Subject: Bench pump for dosing small flows

Hello,

Our laboratory customers transfer and dose buffers, dyes and culture media through disposable tubing. We want to offer them our own variable-speed peristaltic pump with its pump head. We expect to sell 3,000 a year. Factory cost should stay under €280, with tooling paid back in three years.

It must pump 0.1 to 20 mL/min in either direction, against 0.5 bar, and must not run back when stopped. Only the tube may touch the liquid. Customers use silicone two-stop tube with a bore up to 2.4 mm, a wall of 0.8 to 1.0 mm and stops 82 mm apart. Changing the tube and setting the pump up for a different wall must need no tools and no push above 35 N, and the pump must not tip while this is done.

Bench space is short: at most 200 mm wide, 330 mm deep and 220 mm high with the head on, and 4 kg. People stand at the bench and must be able to read the settings.

Head and drive must each fit the equipment our customers already own. That format has two M4 screws 63.5 mm apart, 12.7 mm below the shaft, and two 4 mm pegs 37 mm apart, level with it. The head's 10 mm shaft stands 9 mm out of its back and ends in a tang 3.5 mm thick and 6.5 mm long. We would also like to mount a second head directly on the front of the first.

It runs on 100 to 240 V through a standard C13 lead, and takes remote signals on a 15-pin D-sub. It works at 0 to 40 °C, is wiped with water or 70% ethanol, and must meet IP31 and IEC 61010-1.

We have an assembly hall and a general machine shop. Our regular suppliers cover castings, forgings, extrusions, sheet metal, plastics, rubber, powder metal, printing and electronics.

Regards,
Product management

## Design

**What the flow and the hand demand**

The largest tube has a bore area of 4.5 mm². On a path of 17.4 mm radius it would hold 4.5 x 109 = 0.49 mL a turn. The pinches take part of that, so I estimate 0.26 to 0.40 mL, to be measured. The flow range then needs about 0.25 to 77 rpm; I design the drive for 0.1 to 150 rpm.

Load cases:
- 0.3 N m at the shaft with a tube in (estimate).
- A hand push of 35 N on the head.
- 50 N on the mains plug, my own assumption.
- Drips from above and ethanol wipes.

**Fitting head, panel and drive into the bench space**

1. *The panel goes above the head.* Side by side, the 86 mm head and the 110 mm keypad film take 196 of the 200 mm allowed, which leaves too little for case walls and gaps. The panel lies 43° from horizontal, so a standing user can read it.

2. *The motor drives the head directly.* A geared DC motor would also give the torque, but this speed range would need a gearbox and speed feedback, and both cost money. A 56 mm stepper at 1.4 A stalls at 0.6 N m, twice the running load.

3. *A steel chassis, not the case, joins motor, head and feet.* A load-bearing plastic case would put the motor's alignment on a large moulding. The chassis is 3 mm galvanised steel. The motor's pilot enters its 38.25 mm hole from behind, and four fingers of the head bracket enter the same hole from the front. One hole therefore centres both. Feet right under the chassis would stand 59 mm behind the hand's push on the head, and I estimate that 35 to 42 N would then lift the rear ones. Two flat arms of 15 x 3 mm stainless steel therefore carry the front feet forward, under the push. With 35 N over one foot and its 9 N share of the weight, an arm takes 44 x 59 = 2,600 N mm, or about 150 MPa at its screw hole. Stainless steel 304 yields at about 210 MPa.

4. *Mains stays at the back.* A partition carries the supply on its rear face and the driver board on its front. Both upright plates and the chassis are steel, so they can be earthed.

**Sealing the tube at every angle**

5. *Six rollers.* After its ends are flared, the bed keeps about 82° of true arc. Six rollers stand 60° apart, so one always pinches, also at rest. Four would stand 90° apart, so at times the only pinches would lie on the flared ends, where the gap is already opening.

6. *Roller size.* The rollers are 8 mm across on a 14 mm radius and 7.3 mm long. The thickest tube flattens to about π x 3.4 / 2 + 1.0 = 6.3 mm, which fits. The rollers are stainless steel 304 and turn on plastic flanged bushes.

7. *An adjustable squeeze.* I aim for a gap of 0.8 of two walls, which is 1.28 to 1.6 mm for the specified tubes. A fixed bed suits only one wall. The bed is therefore a springy arm of the cartridge, pressed down by a toothed cam in five clicks of 6°. I estimate gaps from 1.7 to 1.2 mm with a tube of 2.4 mm bore and 0.92 mm wall in. The arm's own spring holds the setting, which saves a metal spring and its assembly. Acetal creeps under lasting load, so the spring force left after long use must be worked out before release. The cam's tab reaches 35 mm from its pin, because at 21.5 mm the last two clicks would take about 41 and 51 N. The cam is of PBT-GF30, about three times as stiff as acetal. At 31 N I estimate that the tab bends by 0.5 mm and bears 53 MPa, less than half its strength.

**Changing the tube without tools**

8. *A cartridge that hooks and latches.* A screwed-down bed would need a tool or knobs. The acetal cartridge hooks on a 6 mm rod at the left and snaps under a 6 mm square bar at the right. Barb and bar are undercut by 20°, so the tube's push draws the latch in. A trigger frees it, and the cartridge opens to 55°.

9. *Latching force.* With the same tube and the rotor as drawn, I estimate that the two pinching rollers push with 31 and 18 N, at 35.3 and 25.8 mm from the rod. That is 1,560 N mm. The hand presses 56.5 mm sideways from the rod, so it needs 28 N straight down.

10. *Tube clamps.* A tapering slit in each clamp grips different tube sizes. The tube's stops bear on the clamps' outer faces and take the rollers' drag.

**Meeting the existing head format**

11. *Coupling.* The coupler holds a polyurethane cushion with a 3.7 mm slot for the 3.5 mm tang. The cushion gives for remaining misalignment.

12. *A second head.* The front wall repeats the screw pattern, with holes for the pegs, and the shaft's nose has a slot 5 mm deep. To take a tang standing 9 mm out, the slot would have to run to 4.75 mm from the head's middle, under the roller disc's seat, and the nose would have to end inside its bearing. I keep the shaft whole and accept a 4 mm adapter plate, with pegs on both sides.

**Keeping drips out and heat down**

13. *Air path.* Air enters through 15 slots under and behind the motor and leaves through a 40 mm fan. At the fan's free flow of 11 m³/h, 30 W warms the air by about 8 K; the real flow will be lower. The air slots in cover and rear panel are 2 mm wide, below the 2.5 mm IP3X probe.

14. *Drips.* A gabled brow leads water past both sides of the rear opening. A 3 mm foam gasket, squeezed to 2 mm, closes the gap round the head bracket.

**Making it at 3,000 a year**

Three years give 9,000 pumps, so each €9,000 of tooling adds €1 to a pump. That pays for moulds where they replace machining or joining, but not for press dies on the steelwork.

- Front shell and cover: injection moulded in ABS V0 with 3 mm walls and draft.
- Head walls and bracket: moulded in PBT-GF30 and cored. The walls' bearing seats are bored afterwards.
- Cartridge and clamps: moulded in acetal, which suits the snaps and spring arms.
- Cam: moulded in PBT-GF30, for its long tab.
- Coupler cushion: moulded in polyurethane, with slot and dogs along the draw.
- Chassis, partition and rear panel: laser cut and bent, with an inside radius equal to the thickness.
- Foot arms: laser cut from stainless sheet and tapped for the feet.
- Shaft, coupler, discs, rollers, spacers and cam pin: turned from stainless bar.
- Latch bar: sawn from square bar, drilled, and notched at a tilt.
- Trigger: investment cast, because its width and profile both change along its length.
- Label, window and gasket: die cut. The keypad is embossed, then routed.
- Boards: etched and populated.

Bought: motor, 24 V 50 W supply, fan, fused C14 inlet with two-pole switch, D-sub socket, display, key switches, 6800 bearings, bushes, feet, inserts, pins and screws.

**Order of assembly**

1. Press studs and nuts into the chassis. Fit the motor, the coupler with its cushion, then the bracket with inserts and gasket.
2. Fit the loaded partition and rear panel, and wire and earth them.
3. Slide the cover on from behind, screw it to the rear panel and add the rear feet.
4. Fit window, keypad and panel board to the front shell, then close it with three screws. Screw the foot arms under the case, through the cover into the chassis, and the front feet under the arms.
5. Press one disc on the shaft. Add pins and rollers, the second disc, then the bearings.
6. Build the head from the back wall forward. Its mounting screws stay captive between the walls, and a hex key reaches them through the front inserts to screw the head to the bracket.
7. Fit cam and clamps to the cartridge. The user lays in the tube, hooks the cartridge on and latches it.

**Check against the brief**

- Size: met, 180 x 298 x 198 mm of the 200 x 330 x 220 mm allowed. The open cartridge stays below the case top.
- Mass: met, within 4 kg: 3.51 kg, of which the steel arms for the front feet take 0.08 kg.
- Settings readable when standing: to be tested on the 43° panel.
- Flow, both directions: to be tested; the controller's software is still to be written.
- 0.5 bar and no run-back: to be tested. The bed always has a roller on it.
- Only the tube wetted: met, as it runs through the head in one piece.
- Tube range: to be tested at both wall limits.
- 35 N, no tools: latching is estimated at 28 N with a 0.92 mm wall and the rotor as drawn; other rotor positions and a 1.0 mm wall may need more and are to be tested. If two rollers, 30° either side of the top, both push with 31 N, the hand needs 31 x (32.6 + 30.6) / 56.5 = 35 N, which leaves nothing for the thicker wall. The limit is therefore not shown to be kept; if the worst case exceeds it, the cam's first step must leave the bed higher. The cam's last two clicks are estimated at 25 and 31 N with the 0.92 mm wall, as 51 x 21.5 / 35 = 31 N. That tube should seal at the second click, at 14 N; the later clicks are for thinner walls. The push that turns the cam back is to be tested.
- No tipping: met for pushes down on the head. The front feet stand under the hand, 45 + 14 = 59 mm ahead of the arms' front screws, so the push has no lever to lift the rear ones. On the cam's tab it lands at most 1 mm outside the middle of a foot, within its tread. Turning the cam back pushes up, and about 16 N there would lift the front feet, so the user does this with the cartridge in the hand. No marking in the model says so yet. This stays open until the label does, or the cam's teeth are eased to turn back well below 16 N.
- Existing head format: met. On head and drive the M4 screws are 63.5 mm apart, 12.7 mm below the shaft, and the 4 mm pegs and their holes 37 mm apart, level with it. The 10 mm shaft stands 9 mm out, with a tang of 3.5 x 6.5 mm.
- Second head mounted directly: **missed**; it needs the 4 mm adapter plate, which is not included. Two heads also take 2 x 0.3 = 0.6 N m, where the motor stalls, so its current must rise and the heat be worked out anew. Would product management accept the plate?
- C13 lead: met by the C14 inlet. 15-pin D-sub: connector met; the remote signals are to be tested with the software.
- 100 to 240 V: to be tested; the supply is a wide-range type.
- IP31, IEC 61010-1, 0 to 40 °C and ethanol: to be tested.
- €280 and tooling payback: not costed. Direct drive, moulded springs and snaps, and bent steel without press dies serve it.

**Next steps**

1. Measure pushes and tipping. Release waits for this, for the costing, for the spring force left after creep, for the cam's marking or eased teeth, and for the tests still open above.
2. Settle plate and motor current for the second head, which are not in the model. A single-head pump can be released before that.

design.py (build123d, millimetres) builds the pieces and their assembly, and ends with product, the parts list, where each made piece names the folder of its shop programs. Its other words: bodies: what moves as one, the first standing still; joins: how the copies of a body hold; joints: a tree, each at 0 in the pose drawn; after: joints that move first; holds_by: the pair that keeps a setting, or hand, or load; loose: taken away before the rest moves; stops: copies that meet at the end of a range; followers: pushed along until they touch; springs: their two ends; cables: drawn only; order: each copy with the way it comes from, and how far; show: about six seconds of the product at work; tube: a soft hose that may be pinched shut; pushed: stays until it is moved on; limbs: a latch, tab or flap that bends as part of its piece; yearly: how many are made in a year; spec: the ratings, loads, sizes and flows of such a product; turn: leaves its place by turning. Part 1 of 2:

FILE: design.py
"""Variable-speed peristaltic pump: a stepper drive with a one-channel, six-roller cartridge head."""
import functools
import itertools
import math

from build123d import *


LOW = (Align.CENTER, Align.CENTER, Align.MIN)
HIGH = (Align.CENTER, Align.CENTER, Align.MAX)
CUT = Mode.SUBTRACT
DRAFT, RIB = 0.7, 2.5
M3_CLEAR, M4_CLEAR = 3.4, 4.5
PILOT = 2.4  # for 2.9 thread-forming screws


def pair(x, *rest):
    return [(-x, *rest), (x, *rest)]


def square(pitch):
    return pair(pitch / 2, -pitch / 2) + pair(pitch / 2, pitch / 2)


def polar(r, angle):
    return r * math.cos(math.radians(angle)), r * math.sin(math.radians(angle))


def slope(angle):
    return math.tan(math.radians(angle))


def upright(y, z=0):
    """A plane across the pump that faces the front."""
    return Plane((0, y, z), (1, 0, 0), (0, -1, 0))


# Case. The head seats at y = 0.
AXIS_Z = 67
HALF_WIDTH, WALL, BELLY = 90, 3, 10
EDGE_BLEND, FLANK_HOLLOW = 2.5, 0.025  # the flank's hollow deepens with its height
SEAM = [(36, -30), (48, 103), (88.5, 230)]  # y, z of the arc between shell and cover
LIP_L, LIP_PLAY = 2.5, 0.2
# shoulder (x, y, z), crease (y, z) and crown, from the underside round the front to the top
SHELL_ROWS = [((84.5, 95, 8.8), (95, 19.8), 0), ((83, 60, 9.5), (60, 20.5), 0), ((82, 34, 10), (35, 21), 0),
              ((80.5, 22, 10.6), (23, 21.6), 0), ((78, 13, 12), (15, 22.3), 0.3), ((75.5, 8, 16), (11, 24.5), 1.2),
              ((74.3, 6, 25), (9.5, 31), 2), ((74, 4.5, 44), (8.5, 47), 2), ((74, 3, 80), (8.5, 76), 2),
              ((74, 4.5, 116), (11.5, 105), 2), ((74, 9, 139), (17, 123), 2), ((74, 18.5, 158), (25, 135.5), 5),
              ((74, 32, 173), (35, 143), 9), ((74, 50, 182), (47, 147.5), 12), ((74.5, 71, 185), (60, 149.5), 12.5),
              ((75, 95, 186.5), (95, 152), 12.5)]
# y, shoulder (x, z), crease z, chine z, half width of the underside
COVER_ROWS = [(20, (75, 187.5), 151, 20, 82.2), (71, (74.5, 185), 149, 24, 81.6), (140, (73.7, 180), 142, 29, 80.7),
              (208, (73, 172), 127, 34, 79.8), (275, (72, 159.5), 100, 39, 79)]
COVER_CROWN = 12.5
BACK = [(245, 0), (263, 85), (246, 200)]  # y, z of the arc of the back
TROUGH_Y, TROUGH_HALF, TROUGH_Z = (137, 270), (48, 51), (162, 157.5)  # recess in the top: front, rear
BAY_Y, BAY_W, BAY_Z = 6, 122, (30, 110)  # flat behind the head
LUGS, LUG_D, LUG_Y, LUG_SEAT_Y = pair(72, 6), 10, (25, 48), 33.5
TOP_SCREW_Z, TOP_BOSS_Y = 181, 84
SCREW_SEAT = 3
FEET, FOOT_SEAT = pair(71, 231), 2.8  # the rear pair
ARM_FEET, ARM_W, ARM_T = pair(58, -14), 15, 3  # the front pair stands under the hand's push, on arms
VENTS, VENT_L, VENT_W = [(x, 85) for x in range(-42, 43, 6)], 44, 2  # air inlet under the motor

# Control panel, in its own plane
PANEL_TILT = 43
PANEL = Plane(Location((0, 8, 140), (PANEL_TILT, 0, 0)))
SCOOP_HALF, SCOOP_FLARE = 59.5, 28
FILM_HALF, FILM_V, FILM_T, FILM_SINK = 55, (1.5, 67.5, 76), 0.254, 0.5  # foot, corners and crown of the 10 mil film
KEYS = [(18.5, 16.5), (0, 16.5), (-18.5, 16.5), *pair(38.5, 27.5), *pair(38.5, 44.5)]
KEY_W, KEY_H, KEY_R, KEY_RISE = 14, 12, 4.5, 0.55
WINDOW_W, WINDOW_H, WINDOW_V, PANE_T = 56, 16.5, 41, 0.5
LCD_W, LCD_H, LCD_T, PANE_W, PANE_H = 63, 26, 8, 68, 31
PCB_T, KEY_HEIGHT, KEY_TRAVEL, KEY_LEGS = 1.6, 9.5, 0.25, (6.5, 4.5)
PANEL_PCB_W, PANEL_PCB_H, PANEL_PCB_V, PANEL_PLUG = 94, 57, 32.5, (0, -7.5)
POSTS, POST_W, POST_PILOT = pair(41, 57.5) + pair(41, 14) + pair(9.5, 8), 4.4, 1.8
PANEL_OPENINGS = [((0, WINDOW_V), (LCD_W + 1, LCD_H + 1)), *[(key, (4.4, 4.4)) for key in KEYS]]
PANEL_PCB_HOLES = [(x, v - PANEL_PCB_V) for x, v in POSTS]

# Steelwork and what it carries
SHEET, CHASSIS_T = 1.5, 3  # each is bent at a radius of its thickness
FLOOR_Z = BELLY + WALL
DECK_Z = FLOOR_Z + CHASSIS_T
MOTOR_Y, PARTITION_Y, REAR_Y = 33, 140, 243
WELL_W, WELL_H, WELL_Z = 112, 92, 74  # the cover's opening to the rear panel
BROW_HALF, BROW_Y, BROW_Z, BROW_T = 68, 270, (124, 138), 1.8  # a gable over that opening: its eaves and ridge
REAR_SCREWS, FLOOR_SCREWS = pair(51, 115), pair(58, 90) + pair(58, 45)  # cover to steelwork: x and z, x and y; the floor's also hold the foot arms
CHASSIS_W, CHASSIS_H = 152, 92
PLATE_W, PLATE_H, PLATE_FOOT = 124, 114, 28  # partition and rear panel
PLATE_STUDS = pair(52, 20)
FLOOR_STUDS = [(x, y - v) for y in (PARTITION_Y, REAR_Y) for x, v in PLATE_STUDS]
MOTOR_HOLES, MOTOR_PILOT, MOTOR_SHAFT, MOTOR_FLAT, MOTOR_SHAFT_L = square(47.14), 38.1, 8, 3.5, 21  # NEMA 23
MOTOR_SIDE, MOTOR_L, MOTOR_FLANGE, MOTOR_CAP, MOTOR_LEADS = 56.4, 56, 5, 14, (0, -40.2, -47.6)
SUPPLY_AT, SUPPLY_HOLES, SUPPLY_THREAD_L = (0, 66), pair(37, -31) + pair(37, 31), 2  # a screw may go no deeper
GROMMETS, GROMMET_HOLE = pair(34, 15.5), 16
SUPPLY_TERMINALS = [(41, -33 + 9.5 * k, 19.5) for k in range(5)]  # L, N, earth, 0 V, 24 V
DRIVER_AT, DRIVER_W, DRIVER_H, STANDOFF_L = (0, 74), 96, 64, 8
DRIVER_HOLES = pair(43.5, -27.5) + pair(43.5, 27.5)
DRIVER_PLUGS = {"24 V": (-41, -6), "0 V": (-41, -11), "motor": (-8, -26), "fan": (20, -26), "port": (42, 0), "panel": (0, 26)}
FAN_AT, FAN_HOLES, FAN_LEADS = (26, 74), square(32), (0, -32, 0.6)
INLET_AT, INLET_CUT, ROCKER_AT = (-28, 72), (27.5, 47.5), (0, 14, 2)
POLES, ROCKER_TILT, BLADE_TILT = [(0, -3.5), (0, 3.5)], 9, 12  # each pole has a sprung plunger in the rocker, and a see-saw blade
INLET_TABS = [*pair(7, -15.5, -32), (0, -11.5, -32), *[(x, ROCKER_AT[1] + y, -32) for x in (-4, 4) for _, y in POLES]]  # fused L, N, earth, switch in, switch out
STEM_Z, FULCRUM_Z, SWITCH_FLOOR = -9, -11, -14  # from the rocker's axis
BLADE_L, BLADE_W, BLADE_T, BLADE_BEAD, BLADE_EARS, EAR_H = 17, 3.5, 0.5, 1.6, pair(3.3, 0), 3.3
TRUNNION_D, TRUNNION_L, PLUNGER_D, PLUNGER_L, CLICK_SPRING_L = 1.2, 14.4, 2.5, 5, 6
NOSE_Z = (FULCRUM_Z * polar(1, BLADE_TILT)[0] + BLADE_T + PLUNGER_D / 2) / polar(1, ROCKER_TILT + BLADE_TILT)[0]  # the middle of the plunger's ball end
PLUNGER_Z = NOSE_Z - PLUNGER_D / 2 + PLUNGER_L
PORT_AT, PORT_HOLES = (26, 30), pair(16.66, 0)  # D-sub, size A
PORT_CUT = pair(12.9, -5.7, 3.3) + pair(-14.9, 5.7, 3.3)
JACK_H, JACK_THREAD, JACK_STUD = 4.5, 2.85, 6  # its screw locks, 4-40 UNC
EARTH_AT, CRIMP_Z = (-22, 30), 1.65
NUT_SHANK = {3: 4.2, 4: 5.4}

# Head bracket and coupler, about the axis
MOUNTS = pair(31.75, -12.7)
BRACKET_LEGS, TOP_MOUNT = MOUNTS + [(x, 28.3) for x, v in MOUNTS], (0, 21.5)
PEGS, PEG_D = pair(18.5, 0), 4
BRACKET_W, BRACKET_H, BRACKET_V, BRACKET_Y, BRACKET_T = 78.5, 57.5, 7.3, 6.5, 3
BRACKET_PILOT_L, SPIGOT_L, COLLAR_R, COLLAR_BORE = 12, 1.2, 18, 29
GASKET_W, GASKET_T, FLANGE_Y = 6, 3, BAY_Y + WALL + 2  # the shell squeezes the gasket by a third
BRACKET_SKIRT = FLANGE_Y + RIB
INSERT_D, INSERT_L = 5, 8
COUPLER_D, COUPLER_Y, COUPLER_L, COUPLER_EDGE, COUPLER_SLOT = 24, 3.2, 24, 0.8, (14.5, 3.7)
COUPLER_BORE, SET_SCREW_Z, SET_SCREW_L = 8.02, -17, 8
CUP_D, CUP_L, CUSHION_T, DOGS, DOG_D, DOG_L = 20, 6.5, 6.2, [(0, -7), (0, 7)], 4, 4
SET_SCREWS = [Location((0, 0, SET_SCREW_Z), turn) for turn in ((-90, 0, 0), (0, 90, 0))]

# Head, about the axis in the cartridge's middle plane, z toward the front
HEAD_DEPTH, HEAD_WALL = 27.5, 9.5
FACE = HEAD_DEPTH / 2
INNER = FACE - HEAD_WALL
HEAD = upright(-FACE, AXIS_Z)
HEAD_HALF = 43
WALL_OUTLINE = [(-HEAD_HALF, 26, 3), (-HEAD_HALF, -35.5, 4), (8, -35.5, 3), (8, -24.5, 2), (27, -24.5, 1), (HEAD_HALF, -8, 1), (HEAD_HALF, 26, 5)]
LABEL_OUTLINE = [(-40, 23, 0.6), (-40, -32.5, 1.5), (5.7, -32.5, 0.6), (5.7, -22, 3), (18, -22, 0.6), (33.8, -5, 0.6), (33.8, 4, 0.6), (39.5, 4, 0.6), (39.5, 23, 2)]
LABEL_T = 0.25
LABEL_RINGS = [((0, 0), 24), (PEGS[0], 7), (PEGS[1], 7), (MOUNTS[0], 8)]
BAR, BAR_AT, BAR_SCREW_Z, BAR_HOLE, BAR_SINK, BAR_PILOT, BAR_PILOT_L = 6, (40, -1.5), 9, 2.8, 5, 2, 9.5
BAR_SCREWS = [Location((BAR / 2, 0, z), (0, 90, 0)) for z in (-BAR_SCREW_Z, BAR_SCREW_Z)]
HOOK, SPACER_AT, ROD_D, ROD_L = (-36.5, -2), (2, -29), 6, 14.5
ROD_SCREW_Z, MOUNT_SCREW_Z = 10.5, -9
SHAFT_D, SEAT_D, COLLAR_D, COLLAR_L = 10, 12, 14, 9
TANG_T, TANG_L, SHAFT_SLOT, SHAFT_SLOT_L = 3.5, 6.5, 3.7, 5
SHAFT_TAIL, SHAFT_NOSE = -FACE - 9, FACE - 0.25
BEARING_D, BEARING_W, BEARING_Z = 19, 5, 7.75  # 6800
ROLLERS, ROLLER_CIRCLE, ROLLER_D, ROLLER_L = 6, 14, 8, 7.3
DISC_D, DISC_T, PIN_D, BUSH_D, BUSH_FLANGE = 34, 2.5, 3, 4.5, 7.5
ROTOR_ROOM = ROLLER_CIRCLE + BUSH_FLANGE / 2 + 0.6
ROLLER_PLACES = [polar(ROLLER_CIRCLE, 360 / ROLLERS * k) for k in range(ROLLERS)]
PRESS, SLIP, EDGE = 0.02, 0.12, 0.3
JOURNAL_D, BEARING_BORE = SHAFT_D + 0.002, BEARING_D + 0.01  # j5 and H7: the inner rings are pressed on, the outer rings slide into the walls
BEARING_SEAT, BEARING_LEAD = BEARING_Z + BEARING_W + 0.15, 0.5  # the seats' spare depth takes up the walls' tolerance
GRIP_Z, PILOT_R = COLLAR_L / 2 + 1.8, SEAT_D / 2 - 0.05  # a disc turns on its pilot until the roller pins have entered
SHAFT_STEPS = [(COLLAR_D / 2, COLLAR_L / 2), (SEAT_D / 2 + PRESS, COLLAR_L / 2), (SEAT_D / 2 + PRESS, GRIP_Z), (PILOT_R, GRIP_Z + EDGE),
               (PILOT_R, BEARING_Z - EDGE), (PILOT_R - EDGE, BEARING_Z), (JOURNAL_D / 2, BEARING_Z)]  # r, z from the middle outward
SHAFT_PROFILE = [(JOURNAL_D / 2 - EDGE, SHAFT_TAIL), (JOURNAL_D / 2, SHAFT_TAIL + EDGE), *[(r, -z) for r, z in SHAFT_STEPS[::-1]],
                 *SHAFT_STEPS, (JOURNAL_D / 2, SHAFT_NOSE - EDGE), (JOURNAL_D / 2 - EDGE, SHAFT_NOSE)]
ROTOR_ANGLE = 48
CARTRIDGE_TOP, CARTRIDGE_T, CARTRIDGE_WEB, FORK_W, FORK_H = 51, 8, 3.4, 4.4, 13
TUBE_GAP, BED_CENTRE = 1.5, (0.3, -0.25)  # 0.8 of two 0.92 walls; pushed up by a tube, the bed is concentric at the cam's middle step
BED_R = ROLLER_CIRCLE + ROLLER_D / 2 + TUBE_GAP
BED_LIP, BED_FLARE = 13, 6
TUBE_BORE, TUBE_WALL, TUBE_HALF, STOP_D, STOP_L = 2.4, 0.92, 50, 7, 3  # the user's tube as far as its stops and a little beyond
TUBE_D = TUBE_BORE + 2 * TUBE_WALL
BED_ROOT, LATCH_ROOT, JAW_ROOT = (-28, 22.5), (35.3, 20), (-30, -2.5)
LEG_X, TUBE_H, CLAMP_PEGS, CLAMP_PEG_D, CLAMP_T, CLAMP_W = 40.5, 8.5, (16.5, 22.5), 2.5, 2, 7
CLAMP_SLIT = [(2.5, 3), (1.1, 5.5, 1), (2.1, TUBE_H, 2), (0.6, FORK_H, 0.6)]  # half width and height of mouth, throat, eye and wedge
TUBE_LIFT = TUBE_H - CLAMP_SLIT[0][1]
CAM_AT, CAM_PIN, CAM_T, CAM_SLOT, CAM_TAB = (24, 39), 4, 3.4, 4.3, (35, 19.4)
CAM_R, CAM_PITCH, CAM_RISE, CAM_STEPS = 10, 6, 0.3, 5  # with a tube in, the gap is set from about 1.7 down to 1.2
CAM_TOOTH, CAM_LAND, PAWL_TEETH = 0.6, (0.6, 0.72), 3  # a crest's height, and its flat in parts of the pitch
CLAMP_SEATS = [Location((side * LEG_X, 0, 0), (0, side * 90, 0)) for side in (-1, 1)]
HOOK_MOUTH, HOOK_WAY, HOOK_JAW = 5.85, 135, 1.6  # the mouth opens upward and outward, so the tube's push keeps the hook on its rod
HOOK_TAIL = [(-37, -27), (-33, -12)]  # tip and root of the face that meets the stop
PAWL_PRESS, CAM_KNURL = 0.15, 1.8
BARB, BARB_PLAY, BARB_RAKE, LATCH_PRESS = 1.45, 0.7, 20, 0.15  # barb and bar are undercut, so the tube's push draws the latch in
BAR_NOTCH, BAR_NOTCH_L, BAR_NOTCH_W = Location((-BAR / 2, -BAR / 2), BARB_RAKE) * Rotation(90, 0, 0), 9, 2
TRIGGER_AT, TRIGGER_PIN, TRIGGER_PIN_L, TRIGGER_HOLE, TRIGGER_NECK, TRIGGER_SWING = (39, -7.8), 3, 16, 3.1, 3.2, 25
OPEN = 55
UNHOOK_ANGLE, UNHOOK = 25, 3.9  # opened so far, the hook slides off its rod clear of post and rollers
UNHOOK_WAY = HOOK_WAY + UNHOOK_ANGLE + 1  # the rod rides on the mouth's upper flank


def outline(corners):
    """A face from corners (x, y) or (x, y, radius)."""
    face = Face(Wire.make_polygon([c[:2] for c in corners]))
    for x, y, r in (c for c in corners if len(c) > 2):
        face = face.fillet_2d(r, [face.vertices().sort_by_distance((x, y))[0]])
    return face if face.normal_at().Z > 0 else -face


def circles(places, d):
    return [Face(Wire.make_circle(d / 2)).moved(Location(place)) for place in places]


def skin(ribs, wall, steps):
    """A smooth body through ribs, less a wall. A rib is the right half of a control polygon: bulges and corners in turn."""
    run = [0, *itertools.accumulate((b[1] - a[1]).length for a, b in zip(ribs, ribs[1:]))]
    rails = [Edge.make_spline(list(points), parameters=run).geom_adaptor() for points in zip(*ribs)]
    ribs = [[Vector(rail.Value(run[-1] * k / steps)) for rail in rails] for k in range(steps + 1)]
    rings = [rib + [Vector(-x, y, z) for x, y, z in rib[-2:0:-1]] for rib in ribs]
    wires = []
    for k, ring in enumerate(rings):
        before, after, points = rings[max(k - 1, 0)], rings[min(k + 1, len(rings) - 1)], []
        for i, p in enumerate(ring):
            way = sum((step.normalized() for step in (p - before[i], after[i] - p) if step.length), Vector())
            a, b = ((side).cross(way).normalized() for side in (p - ring[i - 1], ring[i + 1 - len(ring)] - p))
            q = p - (a + b) * (wall / (1 + a.dot(b)))
            points.append(q if 0 < k < len(rings) - 1 else Vector(q.X, p.Y, q.Z))
        edges = []
        for i in range(0, len(points), 2):
            last, bulge, corner, following = (points[(i + j) % len(points)] for j in (-1, 0, 1, 2))
            start, end, leave = (c + (to - c).normalized() * EDGE_BLEND for c, to in ((last, bulge), (corner, bulge), (corner, following)))
            edges += [Edge.make_bezier(start, bulge, end), Edge.make_bezier(end, corner, leave)]
        wires.append(Wire(edges))
    return Solid.make_loft(wires)


def on_side(y, z, lean):
    """The case is widest along the seam and leans in from there."""
    return Vector(HALF_WIDTH - slope(lean) * (y - 32 - z / 6), y, z)


def half_rib(crown, shoulder, crease, *lower):
    rib = [Vector(0, shoulder.Y, shoulder.Z) + crown * 2, shoulder, (shoulder + crease) / 2 - (FLANK_HOLLOW * shoulder.Z, 0, 0), crease]
    for corner in lower:
        rib += [(rib[-1] + corner) / 2, corner]
    return [*rib, Vector(0, rib[-1].Y, rib[-1].Z)]


@functools.cache
def shell_body(wall=0):
    ribs, hub = [], Vector(95, 80)
    for k, (shoulder, crease, crown) in enumerate(SHELL_ROWS):
        way = Vector(SHELL_ROWS[k + 1][0]) - SHELL_ROWS[k - 1][0] if 0 < k < len(SHELL_ROWS) - 1 else Vector(0, 1, 0)
        inward = hub + (Vector(crease) - hub) / 5
        ribs.append(half_rib(Vector(0, -way.Z, way.Y).normalized() * crown, Vector(shoulder), on_side(*crease, -1.5), on_side(inward.X, inward.Y, -1.5)))
    return skin(ribs, wall, 48)


@functools.cache
def cover_body(wall=0):
    return skin([half_rib(Vector(0, 0, COVER_CROWN), Vector(x, y, z), on_side(y, crease, DRAFT), on_side(y, chine, DRAFT), Vector(keel, y, BELLY))
                 for y, (x, z), crease, chine, keel in COVER_ROWS], wall, 10)


def ahead_of(arc, shift=0):
    """All that lies in front of an arc in the side view."""
    ends = [Vector(-120, y + shift, z) for y, z in arc]
    rest = Wire.make_polygon([ends[2], (-120, -40, ends[2].Z), (-120, -40, ends[0].Z), ends[0]], close=False)
    return Solid.extrude(Face(Wire([Edge.make_three_point_arc(*ends), *rest.edges()])), (240, 0, 0))


def hollowed(body, room, trim):
    """The wall between a body and the room inside it, open where trim cuts both."""
    faces, mouths = [], []
    for solid in (body, room):
        cut = solid & trim
        mouths.append(cut.faces().filter_by(GeomType.CYLINDER).sort_by(SortBy.AREA)[-1])
        faces += cut.faces() - mouths[-1:]
    return Solid(Shell([*faces, *(mouths[0] - mouths[1]).faces()]))


def scoop(wall=0):
    """The hollow between the cheeks, whose floor is the control panel."""
    half, flare = SCOOP_HALF + 0.6 * wall, 25 * slope(SCOOP_FLARE)
    with BuildPart() as hollow:
        with BuildSketch(Plane.XZ.offset(20)):
            add(outline([(-half, -wall, 2 + wall), (half, -wall, 2 + wall), (half + flare, 25 - wall), (-half - flare, 25 - wall)]))
        extrude(amount=-130)
    return PANEL * hollow.part


def bay(wall=0):
    """The shallow recess behind the head."""
    with BuildPart() as hollow:
        for y, sides, below, above in ((BAY_Y, 0, 0, 0), (0, 6, 6, 22)):
            with BuildSketch(upright(y + wall)):
                with Locations((0, BAY_Z[0] - below - 0.4 * wall)):
                    RectangleRounded(BAY_W + 2 * sides + 0.8 * wall, BAY_Z[1] - BAY_Z[0] + below + above + 0.6 * wall, 1.5, align=(Align.CENTER, Align.MIN))
        loft()
    return hollow.part


def film_outline(grow=0):
    foot, corner, crown = FILM_V
    half = FILM_HALF + grow
    with BuildSketch() as film:
        with BuildLine():
            Polyline((-half, corner + grow), (-half, foot - grow), (half, foot - grow), (half, corner + grow))
            ThreePointArc((half, corner + grow), (0, crown + grow), (-half, corner + grow))
        make_face()
        fillet(film.vertices(), 5.5 + grow)
    return film.face()


def pane_outline(grow=0):
    with BuildSketch() as pane:
        with Locations((0, WINDOW_V)):
            RectangleRounded(PANE_W + 2 * grow, PANE_H + 2 * grow, 1 + grow)
    return pane.face()


def lugs(start, end):
    """Screw lugs under the case, drafted from start to end."""
    with BuildPart() as part:
        with BuildSketch(upright(start)):
            with Locations(*[(x, z - LUG_D / 2) for x, z in LUGS]):
                top = BELLY + 0.8 - LUGS[0][1] + LUG_D / 2
                add(outline([(-LUG_D / 2, 0, 4.7), (LUG_D / 2, 0, 4.7), (LUG_D / 2, top), (-LUG_D / 2, top)]))
        extrude(amount=start - end, taper=DRAFT)
    return part.part


def make_front_shell():
    cup = hollowed(*(shell_body(wall) - scoop(wall) - bay(wall) for wall in (0, WALL)), ahead_of(SEAM, LIP_L))
    rebate = ahead_of(SEAM, 2 * LIP_L) - ahead_of(SEAM) - cover_body((WALL + LIP_PLAY) / 2)
    recess = [PANEL.offset(-FILM_SINK) * film_outline(0.2), PANEL.offset(FILM_SINK) * film_outline(1.4)]
    ledge = [PANEL.offset(-FILM_SINK - PANE_T) * pane_outline(0.2), PANEL * pane_outline(1.4)]
    ears = lugs(38, LUG_Y[0]) & ahead_of(SEAM)
    with BuildPart() as boss:
        with BuildSketch(upright(TOP_BOSS_Y, TOP_SCREW_Z)):
            Circle(3)
        extrude(amount=36, taper=-DRAFT)
        split(bisect_by=PANEL.offset(-WALL / 2), keep=Keep.BOTTOM)
        with Locations(upright(TOP_BOSS_Y, TOP_SCREW_Z)):
            Cone(PILOT / 2 + 0.06, PILOT / 2 - 0.16, 22, align=LOW, mode=CUT)
    with BuildPart() as post:  # carries the panel board; its ramp lies along the mould's pull
        height = KEY_HEIGHT - WALL + 0.3
        for z in (0, height):
            with BuildSketch(Plane((0, POST_W / 2, z))):
                Rectangle(POST_W + 2 * z * slope(1), POST_W + z / slope(PANEL_TILT - 1), align=(Align.CENTER, Align.MAX))
        loft()
        Cylinder(POST_PILOT / 2, height - 0.3, align=LOW, mode=CUT)
    with BuildSketch() as openings:
        for place, size in PANEL_OPENINGS:
            with Locations(place):
                Rectangle(*size)
    with BuildPart() as shell:
        add(cup)
        add(rebate, mode=CUT)
        add([ears, boss.part])
        loft(recess, mode=CUT)
        loft(ledge, mode=CUT)
        with Locations(PANEL.offset(-KEY_HEIGHT)), Locations(*POSTS):
            add(post.part)
        extrude(PANEL * openings.sketch, -WALL, mode=CUT)
        with BuildSketch(upright(BAY_Y + WALL + 1, AXIS_Z + BRACKET_V)):
            Rectangle(BRACKET_W + 2, BRACKET_H + 2)
        extrude(amount=WALL + 2, mode=CUT)
        with Locations(*ARM_FEET):  # keeps the underside off the foot arms
            Box(ARM_W + 1, 108, BELLY + 0.2, align=LOW, mode=CUT)
        with Locations(upright(LUG_Y[0])), Locations(*LUGS):
            CounterBoreHole(1.6, 3, LUG_SEAT_Y - LUG_Y[0], 14)
    return shell.part


def trough(wall=0):
    """The recess in the top, open to the back."""
    with BuildPart() as hollow:
        for y, half, z in zip((TROUGH_Y[0] - wall, TROUGH_Y[1]), TROUGH_HALF, TROUGH_Z):
            with BuildSketch(upright(y)):
                x, floor = half + 0.8 * wall, z - wall
                add(outline([(-x, floor, 6 + wall), (x, floor, 6 + wall), (x + 7, floor + 45), (-x - 7, floor + 45)]))
        loft()
    return hollow.part


def well(wall=0):
    with BuildPart() as hollow:
        for y, grow in ((REAR_Y if wall else REAR_Y - 1, wall), (REAR_Y + 30, wall + 1.5)):
            with BuildSketch(upright(y, WELL_Z)):
                RectangleRounded(WELL_W + 2 * grow, WELL_H + 2 * grow, 4 + grow)
        loft()
    return hollow.part


def floor_openings():
    with BuildSketch() as openings:
        add(circles(FEET + FLOOR_SCREWS, M3_CLEAR))
        with Locations(*VENTS):
            SlotOverall(VENT_L, VENT_W, rotation=90)
    return openings.sketch


def make_cover():
    with BuildPart() as room:
        add(cover_body(WALL) & ahead_of(BACK, -WALL))
        add([trough(WALL), well(WALL)], mode=CUT)
        with BuildSketch(upright(TROUGH_Y[0], TOP_SCREW_Z)):  # sleeve of the top screw
            Circle(6.3)
        extrude(amount=TROUGH_Y[0] - TOP_BOSS_Y, taper=1.3, mode=CUT)
    rebate = cover_body((WALL - LIP_PLAY) / 2) & ahead_of(SEAM, LIP_L + 0.3)
    hollows = [trough(), well(), ahead_of(SEAM)]
    with BuildPart() as cover:
        add(cover_body() & ahead_of(BACK))
        add(hollows[0], mode=CUT)
        fillet([e for e in cover.edges(Select.LAST) if e.center().Z > 178], 2)
        fillet(cover.faces().sort_by(Axis.Y)[-1].edges(), 1.5)
        add(lugs(35, LUG_Y[1]))
        with BuildSketch(upright(BROW_Y)):  # leads what runs off the top past the inlet and the fan
            gable = [(-BROW_HALF, BROW_Z[0]), (0, BROW_Z[1]), (BROW_HALF, BROW_Z[0])]
            add(outline(gable + [(x, z + BROW_T) for x, z in gable[::-1]]))
        extrude(amount=11, taper=-2 * DRAFT)
        for hollow in (room.part, *hollows[1:], rebate):
            add(hollow, mode=CUT)
        with BuildSketch(upright(TROUGH_Y[0] + 1, TOP_SCREW_Z)):
            Circle(4.3)
        extrude(amount=TROUGH_Y[0] + 1 - TOP_BOSS_Y - SCREW_SEAT, taper=1.3, mode=CUT)
        with Locations(upright(TOP_BOSS_Y, TOP_SCREW_Z)):
            Cylinder(1.6, 3 * SCREW_SEAT, mode=CUT)
        with Locations(upright(LUG_Y[1])), Locations(*LUGS):
            Cylinder(PILOT / 2, 14, align=LOW, mode=CUT)
        extrude(floor_openings(), FLOOR_Z + 1, mode=CUT)
        with BuildSketch(upright(REAR_Y)):  # ears that hold the rear panel against the mains plug
            with Locations(*REAR_SCREWS):
                RectangleRounded(13, 13, 4)
                Circle(M3_CLEAR / 2 + 0.2, mode=CUT)
        extrude(amount=-WALL)
    return cover.part


def key_pillow():
    with BuildPart() as pillow:
        for z, grow in ((0, KEY_RISE / 2), (KEY_RISE, 0)):
            with BuildSketch(Plane.XY.offset(z)):
                RectangleRounded(KEY_W + 2 * grow, KEY_H + 2 * grow, KEY_R + grow)
        loft()
    return pillow.part


def make_keypad():
    """Adhesive film with seven embossed keys."""
    face, pillow = film_outline(), key_pillow()
    with BuildPart() as keypad:
        extrude(face, FILM_T, (0, 0, 1))
        for z, mode in ((FILM_T, Mode.ADD), (0, CUT)):
            with Locations(*[(x, v, z) for x, v in KEYS]):
                add(pillow, mode=mode)
        with BuildSketch():
            with Locations((0, WINDOW_V)):
                RectangleRounded(WINDOW_W, WINDOW_H, 1)
        extrude(amount=FILM_T, mode=CUT)
    return keypad.part


def make_window():
    """It lies on a ledge of the shell, under the keypad."""
    face = pane_outline()
    with BuildPart() as window:
        extrude(face, PANE_T)
    return window.part


def bare_board(width, height, holes):
    with BuildPart() as board:
        with BuildSketch():
            Rectangle(width, height)
            add(holes, mode=CUT)
        extrude(amount=PCB_T)
    return board.part


def make_panel_board():
    legs = [(x + dx, v - PANEL_PCB_V + dv) for x, v in KEYS for side in (-1, 1) for dx, dv in pair(KEY_LEGS[0] / 2, side * KEY_LEGS[1] / 2)]
    return bare_board(PANEL_PCB_W, PANEL_PCB_H, circles(PANEL_PCB_HOLES, 2.7) + circles(legs, 1.1))


def make_driver_board():
    return bare_board(DRIVER_W, DRIVER_H, circles(DRIVER_HOLES, 3.2))


def angle_plate(width, height, foot, wall_holes, foot_holes, t=SHEET):
    """A sheet that stands in XY on a foot along z. The foot's holes are sketched as x and z."""
    with BuildPart() as plate:
        with BuildSketch(Plane.YZ):
            add(outline([(0, 0, 2 * t), (height, 0), (height, t), (t, t, t), (t, foot), (0, foot)]))
        extrude(amount=width / 2, both=True)
        fillet([e for e in plate.edges() if abs(e.length - t) < 1e-6], 4)
        extrude(wall_holes, t, (0, 0, 1), mode=CUT)
        extrude(Plane.XZ * foot_holes, t, (0, 1, 0), mode=CUT)
    return plate.part


def make_chassis():
    with BuildSketch() as wall:
        with Locations((0, AXIS_Z - FLOOR_Z)):
            Circle((MOTOR_PILOT + 0.15) / 2)  # centres the motor from behind and the head bracket from the front
            add(circles(MOTOR_HOLES, NUT_SHANK[4]) + circles(BRACKET_LEGS, 3.6))
    with BuildSketch() as floor:
        with Locations((0, CHASSIS_T - MOTOR_Y)):
            add(circles(FEET + FLOOR_SCREWS, NUT_SHANK[3]) + circles(FLOOR_STUDS, 4))
            with Locations(*VENTS):
                SlotOverall(VENT_L, VENT_W + 1, rotation=90)
    return angle_plate(CHASSIS_W, CHASSIS_H, REAR_Y - SHEET - MOTOR_Y + CHASSIS_T, wall.sketch, floor.sketch, CHASSIS_T)


def make_partition():
    with BuildSketch() as wall:
        with Locations(SUPPLY_AT):
            add(circles(SUPPLY_HOLES, M3_CLEAR))
        with Locations(DRIVER_AT):
            add(circles(DRIVER_HOLES, NUT_SHANK[3]))
        add(circles(GROMMETS, GROMMET_HOLE))
    return angle_plate(PLATE_W, PLATE_H, PLATE_FOOT, wall.sketch, Sketch(circles(PLATE_STUDS, M4_CLEAR)))


def make_rear_panel():
    with BuildSketch() as wall:
        with Locations(FAN_AT):
            add(circles(FAN_HOLES, M4_CLEAR))
            for v in range(-16, 17, 4):  # 2 mm slots keep out a 2.5 mm probe
                with Locations((0, v)):
                    SlotOverall(round(2 * math.sqrt(18 ** 2 - v ** 2)), VENT_W)
        with Locations(INLET_AT):
            RectangleRounded(*INLET_CUT, 1)
        with Locations(PORT_AT):
            add([outline(PORT_CUT), *circles(PORT_HOLES, 3.2)])
        add(circles([EARTH_AT], 4) + circles([(x, z - DECK_Z) for x, z in REAR_SCREWS], NUT_SHANK[3]))
    return angle_plate(PLATE_W, PLATE_H, PLATE_FOOT, wall.sketch, Sketch(circles(PLATE_STUDS, M4_CLEAR)))


def make_foot_arm():
    """A flat bar under the case, from a front foot back to two of the floor's screws."""
    places = [(0, y - ARM_FEET[0][1]) for _, y in FLOOR_SCREWS[::2]]
    with BuildPart() as arm:
        with BuildSketch():
            with Locations((0, places[0][1] / 2)):
                SlotCenterToCenter(places[0][1], ARM_W, rotation=90)
            add(circles(places, M3_CLEAR) + circles([(0, 0)], 3), mode=CUT)
        extrude(amount=ARM_T)
    return arm.part


def bracket_outline(grow=0):
    with BuildSketch() as plate:
        with Locations((0, BRACKET_V)):
            RectangleRounded(BRACKET_W + 2 * grow, BRACKET_H + 2 * grow, 4 + grow)
    return plate.face()


def make_head_bracket():
    """Its face z = 0 takes heads with two M4 at 63.5 and pegs at 37."""
    back, skirt, plate = CHASSIS_T - MOTOR_Y, -BRACKET_SKIRT, -BRACKET_Y - BRACKET_T
    soles, finger_l = [(x, v, back) for x, v in BRACKET_LEGS], plate - back + SPIGOT_L
    tiers = [(bracket_outline(GASKET_W), -FLANGE_Y, Mode.ADD), (bracket_outline(), -BRACKET_Y, Mode.ADD), (bracket_outline(-RIB), plate, CUT)]
    with BuildPart() as bracket:
        for face, top, mode in tiers:
            extrude(Plane.XY.offset(skirt) * face, top - skirt, taper=DRAFT, mode=mode)
        with BuildSketch(Plane.XY.offset(plate - finger_l)):  # four springy fingers enter the motor's pilot hole; a key reaches the set screws between them
            Circle(MOTOR_PILOT / 2)
            Circle(MOTOR_PILOT / 2 - RIB, mode=CUT)
            for angle in (0, 90):
                Rectangle(MOTOR_PILOT, 16, rotation=angle, mode=CUT)
        extrude(amount=finger_l, taper=-DRAFT)
        chamfer(bracket.edges().group_by(Axis.Z)[0].group_by(SortBy.LENGTH)[-1], 0.5)
        with Locations(*soles):
            Cone(3.3, 3.6, plate - back, align=LOW)
        with BuildSketch(Plane.XY.offset(plate)):
            with Locations(*[(x + math.copysign(4.3, x), v) for x, v in BRACKET_LEGS]):
                Rectangle(3.6, 2)
        extrude(amount=skirt + 1 - plate, taper=DRAFT)
        with BuildSketch(Plane.XY.offset(-BRACKET_Y)) as bosses:
            Circle(COLLAR_R)
            add(circles(BRACKET_LEGS, 11) + circles([TOP_MOUNT], 12) + circles(PEGS, 9))
            fillet([p for p in bosses.vertices() if abs(Vector(p).length - COLLAR_R) < 1e-3], 1.5)
        extrude(amount=BRACKET_Y, taper=1)
        with Locations(*PEGS):
            Cone(PEG_D / 2, PEG_D / 2 - 0.15, 3.5, align=LOW)
        with Locations((0, 0, plate)):
            with Locations(TOP_MOUNT):  # shuts this insert's hole
                Cone(3.8, 4, 2, align=HIGH)
            Cone(COLLAR_BORE / 2, COLLAR_BORE / 2 + 0.2, -plate, align=LOW, mode=CUT)
            with Locations(*PEGS):
                Cylinder(1.75, -plate - RIB, align=LOW, mode=CUT)
            with Locations(*BRACKET_LEGS, TOP_MOUNT):
                Cone(INSERT_D / 2 + plate * slope(0.55), INSERT_D / 2, -plate, align=LOW, mode=CUT)
            with Locations(*BRACKET_LEGS):
                Cone(1.7, 1.9, plate - back - BRACKET_PILOT_L, align=HIGH, mode=CUT)
        with Locations(*soles):
            Cone(PILOT / 2 + 0.06, PILOT / 2 - 0.06, BRACKET_PILOT_L, align=LOW, mode=CUT)
    return bracket.part


def make_gasket():
    """Self-adhesive closed-cell foam that shuts the gap round the bracket from inside.."""
    face = bracket_outline(GASKET_W) - bracket_outline()
    with BuildPart() as gasket:
        extrude(face, GASKET_T)
    return gasket.part


def make_coupler_cushion():
    """Its slot takes the head's 3.5 tang, and gives where the shafts are out of line. Two dogs key it to the coupler."""
    with BuildPart() as cushion:
        with BuildSketch():
            Circle(CUP_D / 2 + 0.15)
            SlotOverall(*COUPLER_SLOT, mode=CUT)
        extrude(amount=CUSHION_T)
        with Locations(*DOGS):
            Cylinder(DOG_D / 2, DOG_L - 0.5, align=HIGH)
    return cushion.part


def make_coupler():
    """The rim of its cup lies on z = 0."""
    with BuildPart() as coupler:
        Cylinder(COUPLER_D / 2, COUPLER_L, align=HIGH)
        chamfer(coupler.edges().filter_by(GeomType.CIRCLE), COUPLER_EDGE)
        CounterBoreHole(COUPLER_BORE / 2, CUP_D / 2, CUP_L)
        with Locations(*[(x, y, -CUP_L - DOG_L) for x, y in DOGS]):
            Cylinder(DOG_D / 2, DOG_L, align=LOW, mode=CUT)
            Cone(0, DOG_D / 2, 0.3 * DOG_D, align=HIGH, mode=CUT)
        for seat in SET_SCREWS:
            with Locations(seat):
                Cylinder(2, COUPLER_D, align=LOW, mode=CUT)
    return coupler.part


def bar_seat():
    """The notch for the latch bar, with the pilot for its screw."""
    with BuildPart() as seat:
        with Locations((HEAD_HALF - BAR, BAR_AT[1])):
            with Locations((0, 0, INNER)):
                Box(HEAD_HALF, BAR + SLIP, HEAD_WALL, align=(Align.MIN, Align.CENTER, Align.MIN))
            with Locations(Location((0, 0, BAR_SCREW_Z), (0, 90, 0))):
                Cone(BAR_PILOT / 2 - 0.05, BAR_PILOT / 2 + 0.05, BAR_PILOT_L, align=HIGH)
    return seat.part


def wall_blank():
    """What both walls of the head share, drawn as the front one."""
    seat = bar_seat()
    with BuildPart() as wall:
        extrude(Plane.XY.offset(INNER) * outline(WALL_OUTLINE), HEAD_WALL, taper=DRAFT)
        fillet(wall.edges().group_by(Axis.Z)[-1], 0.7)
        add(seat, mode=CUT)
        Cone(ROTOR_ROOM + 0.3, ROTOR_ROOM, BEARING_Z, align=LOW, mode=CUT)
        Cylinder(BEARING_BORE / 2, BEARING_SEAT, align=LOW, mode=CUT)
        with Locations((0, 0, BEARING_Z)):
            Cone(BEARING_BORE / 2 + EDGE, BEARING_BORE / 2 - EDGE, 2 * BEARING_LEAD, align=LOW, mode=CUT)
        Cylinder(BEARING_D / 2 - 1, FACE, align=LOW, mode=CUT)
        with Locations(HOOK, SPACER_AT):
            Cylinder((ROD_D + SLIP) / 2, ROD_L, mode=CUT)
            with Locations((0, 0, FACE)):
                CounterBoreHole(M3_CLEAR / 2, 3, FACE - ROD_SCREW_Z)
        with Locations(TRIGGER_AT):
            Cylinder((TRIGGER_PIN + SLIP) / 2, TRIGGER_PIN_L + 0.6, mode=CUT)
    return wall.part


def wall_pockets():
    """Coring between the ribs and bosses of a wall: round the rotor, and over it.."""
    with BuildSketch() as outer:
        add(outline([c[:2] for c in WALL_OUTLINE]))
        offset(amount=-RIB, kind=Kind.INTERSECTION)
        Circle(ROTOR_ROOM + RIB, mode=CUT)
        add(circles(MOUNTS, 11.5) + circles([HOOK, SPACER_AT], 10) + circles([*PEGS, TRIGGER_AT], 8), mode=CUT)
        with Locations((Vector(HOOK) + MOUNTS[0]) / 2):
            Circle(2.5, mode=CUT)
        with Locations((HEAD_HALF, BAR_AT[1])):
            Rectangle(2 * HEAD_HALF, 5, mode=CUT)
            Rectangle(2 * BAR + 4, BAR + 4, mode=CUT)
        for angle in (32, 90, 148, 200, 225):
            Rectangle(60, 1.8, rotation=angle, align=(Align.MIN, Align.CENTER), mode=CUT)
    with BuildSketch() as inner:
        Circle(DISC_D / 2 - 1.5)
        Circle(BEARING_D / 2 + RIB, mode=CUT)
        Rectangle(DISC_D, 2, mode=CUT)
        Rectangle(2, DISC_D, mode=CUT)
    return Sketch([f for f in outer.faces() if f.area > 15]), inner.sketch


def label_face(grow=0):
    with BuildSketch() as label:
        add(outline(LABEL_OUTLINE))
        if grow:
            offset(amount=grow)
        for place, d in LABEL_RINGS:
            add(circles([place], d - 2 * grow), mode=CUT)
    return label.face()


def make_front_wall():
    blank, (outer, inner), recess = wall_blank(), wall_pockets(), label_face(0.25)
    with BuildPart() as wall:
        add(blank)
        for pockets in (outer, inner):
            extrude(Plane.XY.offset(INNER) * pockets, HEAD_WALL - RIB, (0, 0, 1), taper=1, mode=CUT)
        extrude(Plane.XY.offset(FACE) * recess, LABEL_T, (0, 0, -1), mode=CUT)
        with Locations((0, 0, FACE)):
            with Locations(*MOUNTS):  # a hex key reaches the mounting screws through the inserts
                Cone(INSERT_D / 2 - HEAD_WALL * slope(0.55), INSERT_D / 2, HEAD_WALL, align=HIGH, mode=CUT)
            with Locations(*PEGS):
                Hole(PEG_D / 2 + 0.1, 4.2)
    return wall.part


def make_back_wall():
    blank, (outer, inner) = wall_blank().mirror(Plane.XY), wall_pockets()
    tip, root = ((Vector(corner) - HOOK).rotate(Axis.Z, OPEN) + (*HOOK, -INNER) for corner in HOOK_TAIL)
    with BuildPart() as wall:
        add(blank)
        for pockets, floor in ((outer, INNER), (inner, BEARING_Z)):
            extrude(Plane.XY.offset(-FACE) * pockets, FACE - floor - RIB, (0, 0, 1), taper=1, mode=CUT)
        with Locations((0, 0, -INNER)):
            with Locations(*MOUNTS):
                CounterBoreHole(M4_CLEAR / 2, 3.9, -INNER - MOUNT_SCREW_Z)
        with BuildSketch(Plane(tip, root - tip, (0, 0, 1))):  # the hook's tail meets it and ends the swing
            with Locations((1, 0)):
                Rectangle(3, 4, align=(Align.MIN, Align.MAX))
        extrude(amount=2 * INNER - 0.5, taper=0.55)
        with Locations(*[(x, v, -FACE) for x, v in PEGS]):
            Cylinder(PEG_D / 2 + 0.1, 4.2, align=LOW, mode=CUT)
    return wall.part


def make_label():
    face = label_face()
    with BuildPart() as label:
        extrude(face, LABEL_T, (0, 0, 1))
    return label.part


def make_rotor_shaft():
    with BuildPart() as shaft:
        with BuildSketch(Plane.XZ):
            Polygon((0, SHAFT_TAIL), *SHAFT_PROFILE, (0, SHAFT_NOSE), align=None)
        revolve(axis=Axis.Z)
        with Locations(*[(0, v, SHAFT_TAIL) for v in (-(SHAFT_D + TANG_T) / 2, (SHAFT_D + TANG_T) / 2)]):
            Box(SHAFT_D, SHAFT_D, TANG_L, align=LOW, mode=CUT)
        with Locations((0, 0, SHAFT_NOSE)):  # for a screwdriver, or the tang of a second head that stands on a 4 mm adapter plate
            Box(SEAT_D, SHAFT_SLOT, SHAFT_SLOT_L, align=HIGH, mode=CUT)
    return shaft.part


def make_rotor_disc():
    with BuildPart() as disc:
        Cylinder(DISC_D / 2, DISC_T, align=LOW)
        chamfer(disc.edges().filter_by(GeomType.CIRCLE), EDGE)
        Hole(SEAT_D / 2)
        with Locations(*ROLLER_PLACES):
            Hole((PIN_D - PRESS) / 2)
    return disc.part


def sleeve(outer, bore, length, align=LOW):
    with BuildPart() as part:
        Cylinder(outer / 2, length, align=align)
        Hole(bore / 2)
    return part.part


def make_roller():
    with BuildPart() as roller:
        Cylinder(ROLLER_D / 2, ROLLER_L)
        chamfer(roller.edges().filter_by(GeomType.CIRCLE), EDGE)
        Hole(BUSH_D / 2)
    return roller.part


def make_spacer():
    """Tapped M3 right through; the left one is the cartridge's hook rod."""
    with BuildPart() as spacer:
        Cylinder(ROD_D / 2, ROD_L)
        chamfer(spacer.edges().filter_by(GeomType.CIRCLE), EDGE)
        Hole(1.5)
    return spacer.part


def make_latch_bar():
    with BuildPart() as bar:
        Box(BAR, BAR, HEAD_DEPTH)
        with Locations(*BAR_SCREWS):
            CounterSinkHole(BAR_HOLE / 2, BAR_SINK / 2, counter_sink_angle=90)
        with BuildSketch(Plane(BAR_NOTCH)):
            SlotCenterToCenter(BAR_NOTCH_L, 2 * BAR_NOTCH_W, rotation=90)
        extrude(amount=BAR, mode=CUT)
    return bar.part


def cartridge_slots():
    """The forks that let the tube through both legs, and the cam's slot; they widen outward."""
    slots = []
    for mouth, floor, low, high, width in ((-LEG_X, -25, -29, FORK_H, FORK_W), (LEG_X, 29, -25, FORK_H, FORK_W), (LEG_X, 9.5, 32.9, 48.9, CAM_SLOT)):
        reach = math.copysign(6, mouth)
        grow = 2 * abs(reach) * slope(0.6)
        plane = Plane((mouth + reach, (low + high) / 2, 0), (0, 1, 0), (-mouth, 0, 0))
        slots.append(Solid.extrude_taper(Face.make_rect(high - low + grow, width + grow, plane), (floor - mouth - reach, 0, 0), 0.6))
    return slots


def cam_teeth(first, last):
    """Root and flat crest of each tooth, on a spiral about the cam's pin."""
    corners = []
    for k in range(first, last + 1):
        r = CAM_R + max(k, -2) * CAM_RISE
        corners += [polar(r + CAM_TOOTH * (part > 0), (k + part) * CAM_PITCH - 90) for part in (0, *CAM_LAND)]
    return corners

def make_cartridge():
    upper, lower = (Vector(HOOK) + polar(HOOK_MOUTH / 2, HOOK_WAY + side) for side in (-90, 90))
    lip = lower + polar(HOOK_JAW, HOOK_WAY)
    arm_x, barb_v = BAR_AT[0] - BAR / 2 + LATCH_PRESS, BAR_AT[1] - BAR / 2 - BARB_PLAY
    tip_x, tip_v = arm_x + BARB, barb_v + BARB * slope(BARB_RAKE)
    frame = [(39, CARTRIDGE_TOP, 11), (-42, CARTRIDGE_TOP, 11), (-42, 27), (-LEG_X, 26.5)]
    hook = [(-LEG_X, upper.Y - (LEG_X + upper.X) * slope(HOOK_WAY), 1), (upper.X, upper.Y), (lower.X, lower.Y), (lip.X, lip.Y, 0.6), (-41.2, lip.Y, 1), (-41.2, -10, 5),
            (-40, HOOK_TAIL[0][1], 1), (*HOOK_TAIL[0], 1), (*HOOK_TAIL[1], 8), (-24.5, -2, 8), (-32, 12)]
    bed = [(-32, 21.1, 1.5), (-24, 21.1, 2), (-21, BED_LIP, 2), (20, BED_LIP, 3), (28.5, 17, 2), (28.5, 27, 1)]
    teeth = [(CAM_AT[0] + x, CAM_AT[1] + v + PAWL_PRESS) for x, v in cam_teeth(-2, PAWL_TEETH - 2)[2:-1]]  # they bear on the cam's with their whole flanks
    pawl = [(26.3, 27), *teeth[::-1], (22, 27)]
    window = [(-19.5, 27, 4), (-25, 24, 3), (-32, 24, 3), (-32, 41.5, 2.5), (-21.5, 34.5), (-21, 33.2, 0.6), (31, 33.2)]
    latch = [(31, 20, 1), (33.9, 20, 1), (33.3, -16, 3), (29.5, -21, 0.8), (31.3, -22.6, 0.8), (36, -17, 2), (36, -9.2, 3),
             (tip_x, tip_v - 0.5), (tip_x, tip_v), (arm_x, barb_v), (36.8, 2), (36.8, 20, 0.7), (38.7, 20, 0.7)]
    post = [(38.7, BAR_AT[1] + BAR / 2), (LEG_X, BAR_AT[1] + BAR / 2), (LEG_X, 26.5), (39, 31)]
    with BuildSketch() as profile:
        add(outline(frame + hook + bed + pawl + window + latch + post))
        add(circles([HOOK], ROD_D + 0.15) + circles([BED_CENTRE], 2 * BED_R), mode=CUT)
        fillet([p for p in profile.vertices() if abs(p.X) < 16 and p.Y < 14], BED_FLARE)
    with BuildSketch() as pockets:
        add(outline([(-21, 22.5, 1), (-19, 16), (19.5, 15.5), (26, 18.6, 1), (26, 25, 1), (-18.5, 25, 1)]))
        add(circles([BED_CENTRE], 2 * BED_R + 4.6), mode=CUT)
        with Locations((-12, 22), (-4, 22), (4, 22), (12, 22)):
            Rectangle(1.5, 12, mode=CUT)
        add(outline([(-38.5, 48.5, 7), (-38.5, 27), (-37, 25), (-37, 15, 1), (-34.2, 15, 1), (-34.2, 26), (-30, 29), (-22, 35.7), (6.5, 35.7, 1), (6.5, 48.5, 1)]))
        add(outline([(33.3, 22.3, 1), (36.5, 22.3, 1), (36.5, 29.5, 1.2), (33.3, 29.5, 1.2)]))
    half = CARTRIDGE_T / 2
    with BuildPart() as cartridge:
        extrude(profile.sketch, half)
        draft([f for f in cartridge.faces() if 0.1 < f.center().Z < half - 0.1], Plane.XY, 0.6)
        extrude(Plane.XY.offset(CARTRIDGE_WEB / 2) * pockets.sketch, half, (0, 0, 1), mode=CUT)
        with Locations((11, 48, half), (31.5, 47.5, half)):
            Hole(0.55, 1)
        mirror(about=Plane.XY)
        add(cartridge_slots(), mode=CUT)
        with Locations(CAM_AT):
            Hole(CAM_PIN / 2 - 0.04)
        for seat in CLAMP_SEATS:
            with Locations(*[seat * Location((0, h)) for h in CLAMP_PEGS]):
                Cylinder(CLAMP_PEG_D / 2, 2 * CLAMP_T + 0.2, mode=CUT)
    return cartridge.part


def make_ratchet_cam():
    """Each tooth that passes the bed's pawl sets the bed lower."""
    with BuildPart() as cam:
        with BuildSketch():
            add(outline([(-3, 2), *cam_teeth(-9, CAM_STEPS + 1)[:-2], (7, -1.3, 4.5), *[polar(CAM_TAB[0], CAM_TAB[1] + side) for side in (-4, 4)], (12, 5.9, 5), (-0.5, 4.5)]))
            Circle(4.6)
            add(circles([polar(*CAM_TAB)], 5.4))
            Circle(CAM_PIN / 2 + 0.1, mode=CUT)
        extrude(amount=CAM_T / 2, both=True)
        with BuildSketch(*[Plane.XY.offset(side * CAM_T / 2) for side in (-1, 1)]):  # a groove in each side of the tab
            with Locations(polar(CAM_TAB[0] - 4, CAM_TAB[1] - 0.5)):
                SlotOverall(8, 1.2, rotation=CAM_TAB[1])
        extrude(amount=0.6, both=True, mode=CUT)
    return cam.part


def make_cam_pin():
    return pin(CAM_PIN, CARTRIDGE_T)  # the knurl at its front end is drawn plain


def make_tube_clamp():
    """The stretched tube slips up the slit until the wedge grips it, whatever its size; its stop bears on the outer face."""
    with BuildPart() as clamp:
        with BuildSketch():
            add(outline(pair(CLAMP_W / 2, 3.5, 1) + pair(-CLAMP_W / 2, 26, 1)))
            add(outline(CLAMP_SLIT + [(-x, *rest) for x, *rest in CLAMP_SLIT[::-1]]), mode=CUT)
        extrude(amount=CLAMP_T)
        split(bisect_by=Plane((0, 26, 0.8), z_dir=(0, 1, 3)), keep=Keep.BOTTOM)
        with BuildSketch():  # hexagonal pegs, whose corners crush in the round holes
            with Locations(*[(0, h) for h in CLAMP_PEGS]):
                RegularPolygon(CLAMP_PEG_D / 2 + 0.12, 6)
        extrude(amount=0.1 - CLAMP_T)
    return clamp.part


def make_trigger():
    """Its neck turns between the latch's prongs, and its paddle pushes them. The bar stops its heel at rest, and its tail when pressed."""
    side, heel = (bar - BAR / 2 - pivot for bar, pivot in zip(BAR_AT, TRIGGER_AT))
    tip = Vector(side, heel + BAR - 0.5).rotate(Axis.Z, TRIGGER_SWING)
    tail = [(-0.7, 2.85), (-3.6, 1.3, 0.6), (tip.X, tip.Y), (-7.5, 6.2), (-7.5, 0.3)]
    paddle = [(-2.95, -2.9, 2), (-2.95, -10, 5), (4.7, -18.5), (6.2, -17.1), (-1.9, -8, 3.2)]
    with BuildPart() as trigger:
        with BuildSketch():
            add(outline([(side + BAR, -1.5, 3), (side + BAR, heel), (side + BAR - 0.8, heel), *tail, *paddle]))
        extrude(amount=INNER, both=True)
        with BuildSketch(Plane.YZ):
            edge = [(8, TRIGGER_NECK / 2), (-4.5, TRIGGER_NECK / 2, 1), (-6.5, INNER - 0.25, 1), (-18.6, 3.6, 2)]
            add(outline(edge + [(c[0], -c[1], *c[2:]) for c in edge[::-1]]))
        extrude(amount=8, both=True, mode=Mode.INTERSECT)
        Hole(TRIGGER_HOLE / 2)
    return trigger.part


# Bought parts

def screw(d, length, head_d, head_h, key=0):
    """A pan or button head, with a cross recess or a socket for this key."""
    with BuildPart() as part:
        Cylinder(head_d / 2, head_h, align=LOW)
        fillet(part.edges().sort_by(Axis.Z)[-1], head_h * (0.85 if key else 0.5))
        Cylinder(d / 2, length, align=HIGH)
        with BuildSketch(Plane.XY.offset(head_h)):
            if key:
                RegularPolygon(key / 2, 6, major_radius=False)
            else:
                Rectangle(d, d / 4)
                Rectangle(d / 4, d)
        extrude(amount=-0.6 * head_h, mode=CUT)
    return part.part


def make_bar_screw():
    with BuildPart() as part:
        with BuildSketch(Plane.XZ):
            Polygon((0, -14), (1.25, -12.5), (1.25, -1.25), (2.5, 0), (2.5, 0.2), (1.5, 0.6), (0, 0.6), align=None)
        revolve(axis=Axis.Z)
        Box(2.8, 0.7, 1.6, mode=CUT)
        Box(0.7, 2.8, 1.6, mode=CUT)
    return part.part


def make_set_screw():
    with BuildPart() as part:
        Cylinder(2, SET_SCREW_L, align=HIGH)
        chamfer(part.edges().sort_by(Axis.Z)[0], 0.45)
        with BuildSketch():
            RegularPolygon(1, 6, major_radius=False)
        extrude(amount=-3, mode=CUT)
    return part.part


def pin(d, length):
    with BuildPart() as part:
        Cylinder(d / 2, length, align=LOW)
        chamfer(part.edges().filter_by(GeomType.CIRCLE), d / 10)
    return part.part


def make_nut():
    with BuildPart() as nut:
        with BuildSketch():
            RegularPolygon(3.5, 6, major_radius=False)
            Circle(2, mode=CUT)
        extrude(amount=3.2)
    return nut.part


def clinch_nut(d, outer, height):
    with BuildPart() as nut:
        Cylinder(outer / 2, height, align=LOW)
        Cylinder(NUT_SHANK[d] / 2, 0.9, align=HIGH)
        Hole(d / 2)
    return nut.part


def make_bush():
    """As pressed into an H7 bore, where its own comes to E10; the pins are h8."""
    with BuildPart() as bush:
        Cylinder(BUSH_FLANGE / 2, 0.75, align=LOW)
        Cylinder(BUSH_D / 2, 2.25, align=HIGH)
        Hole(PIN_D / 2 + 0.025)
    return bush.part
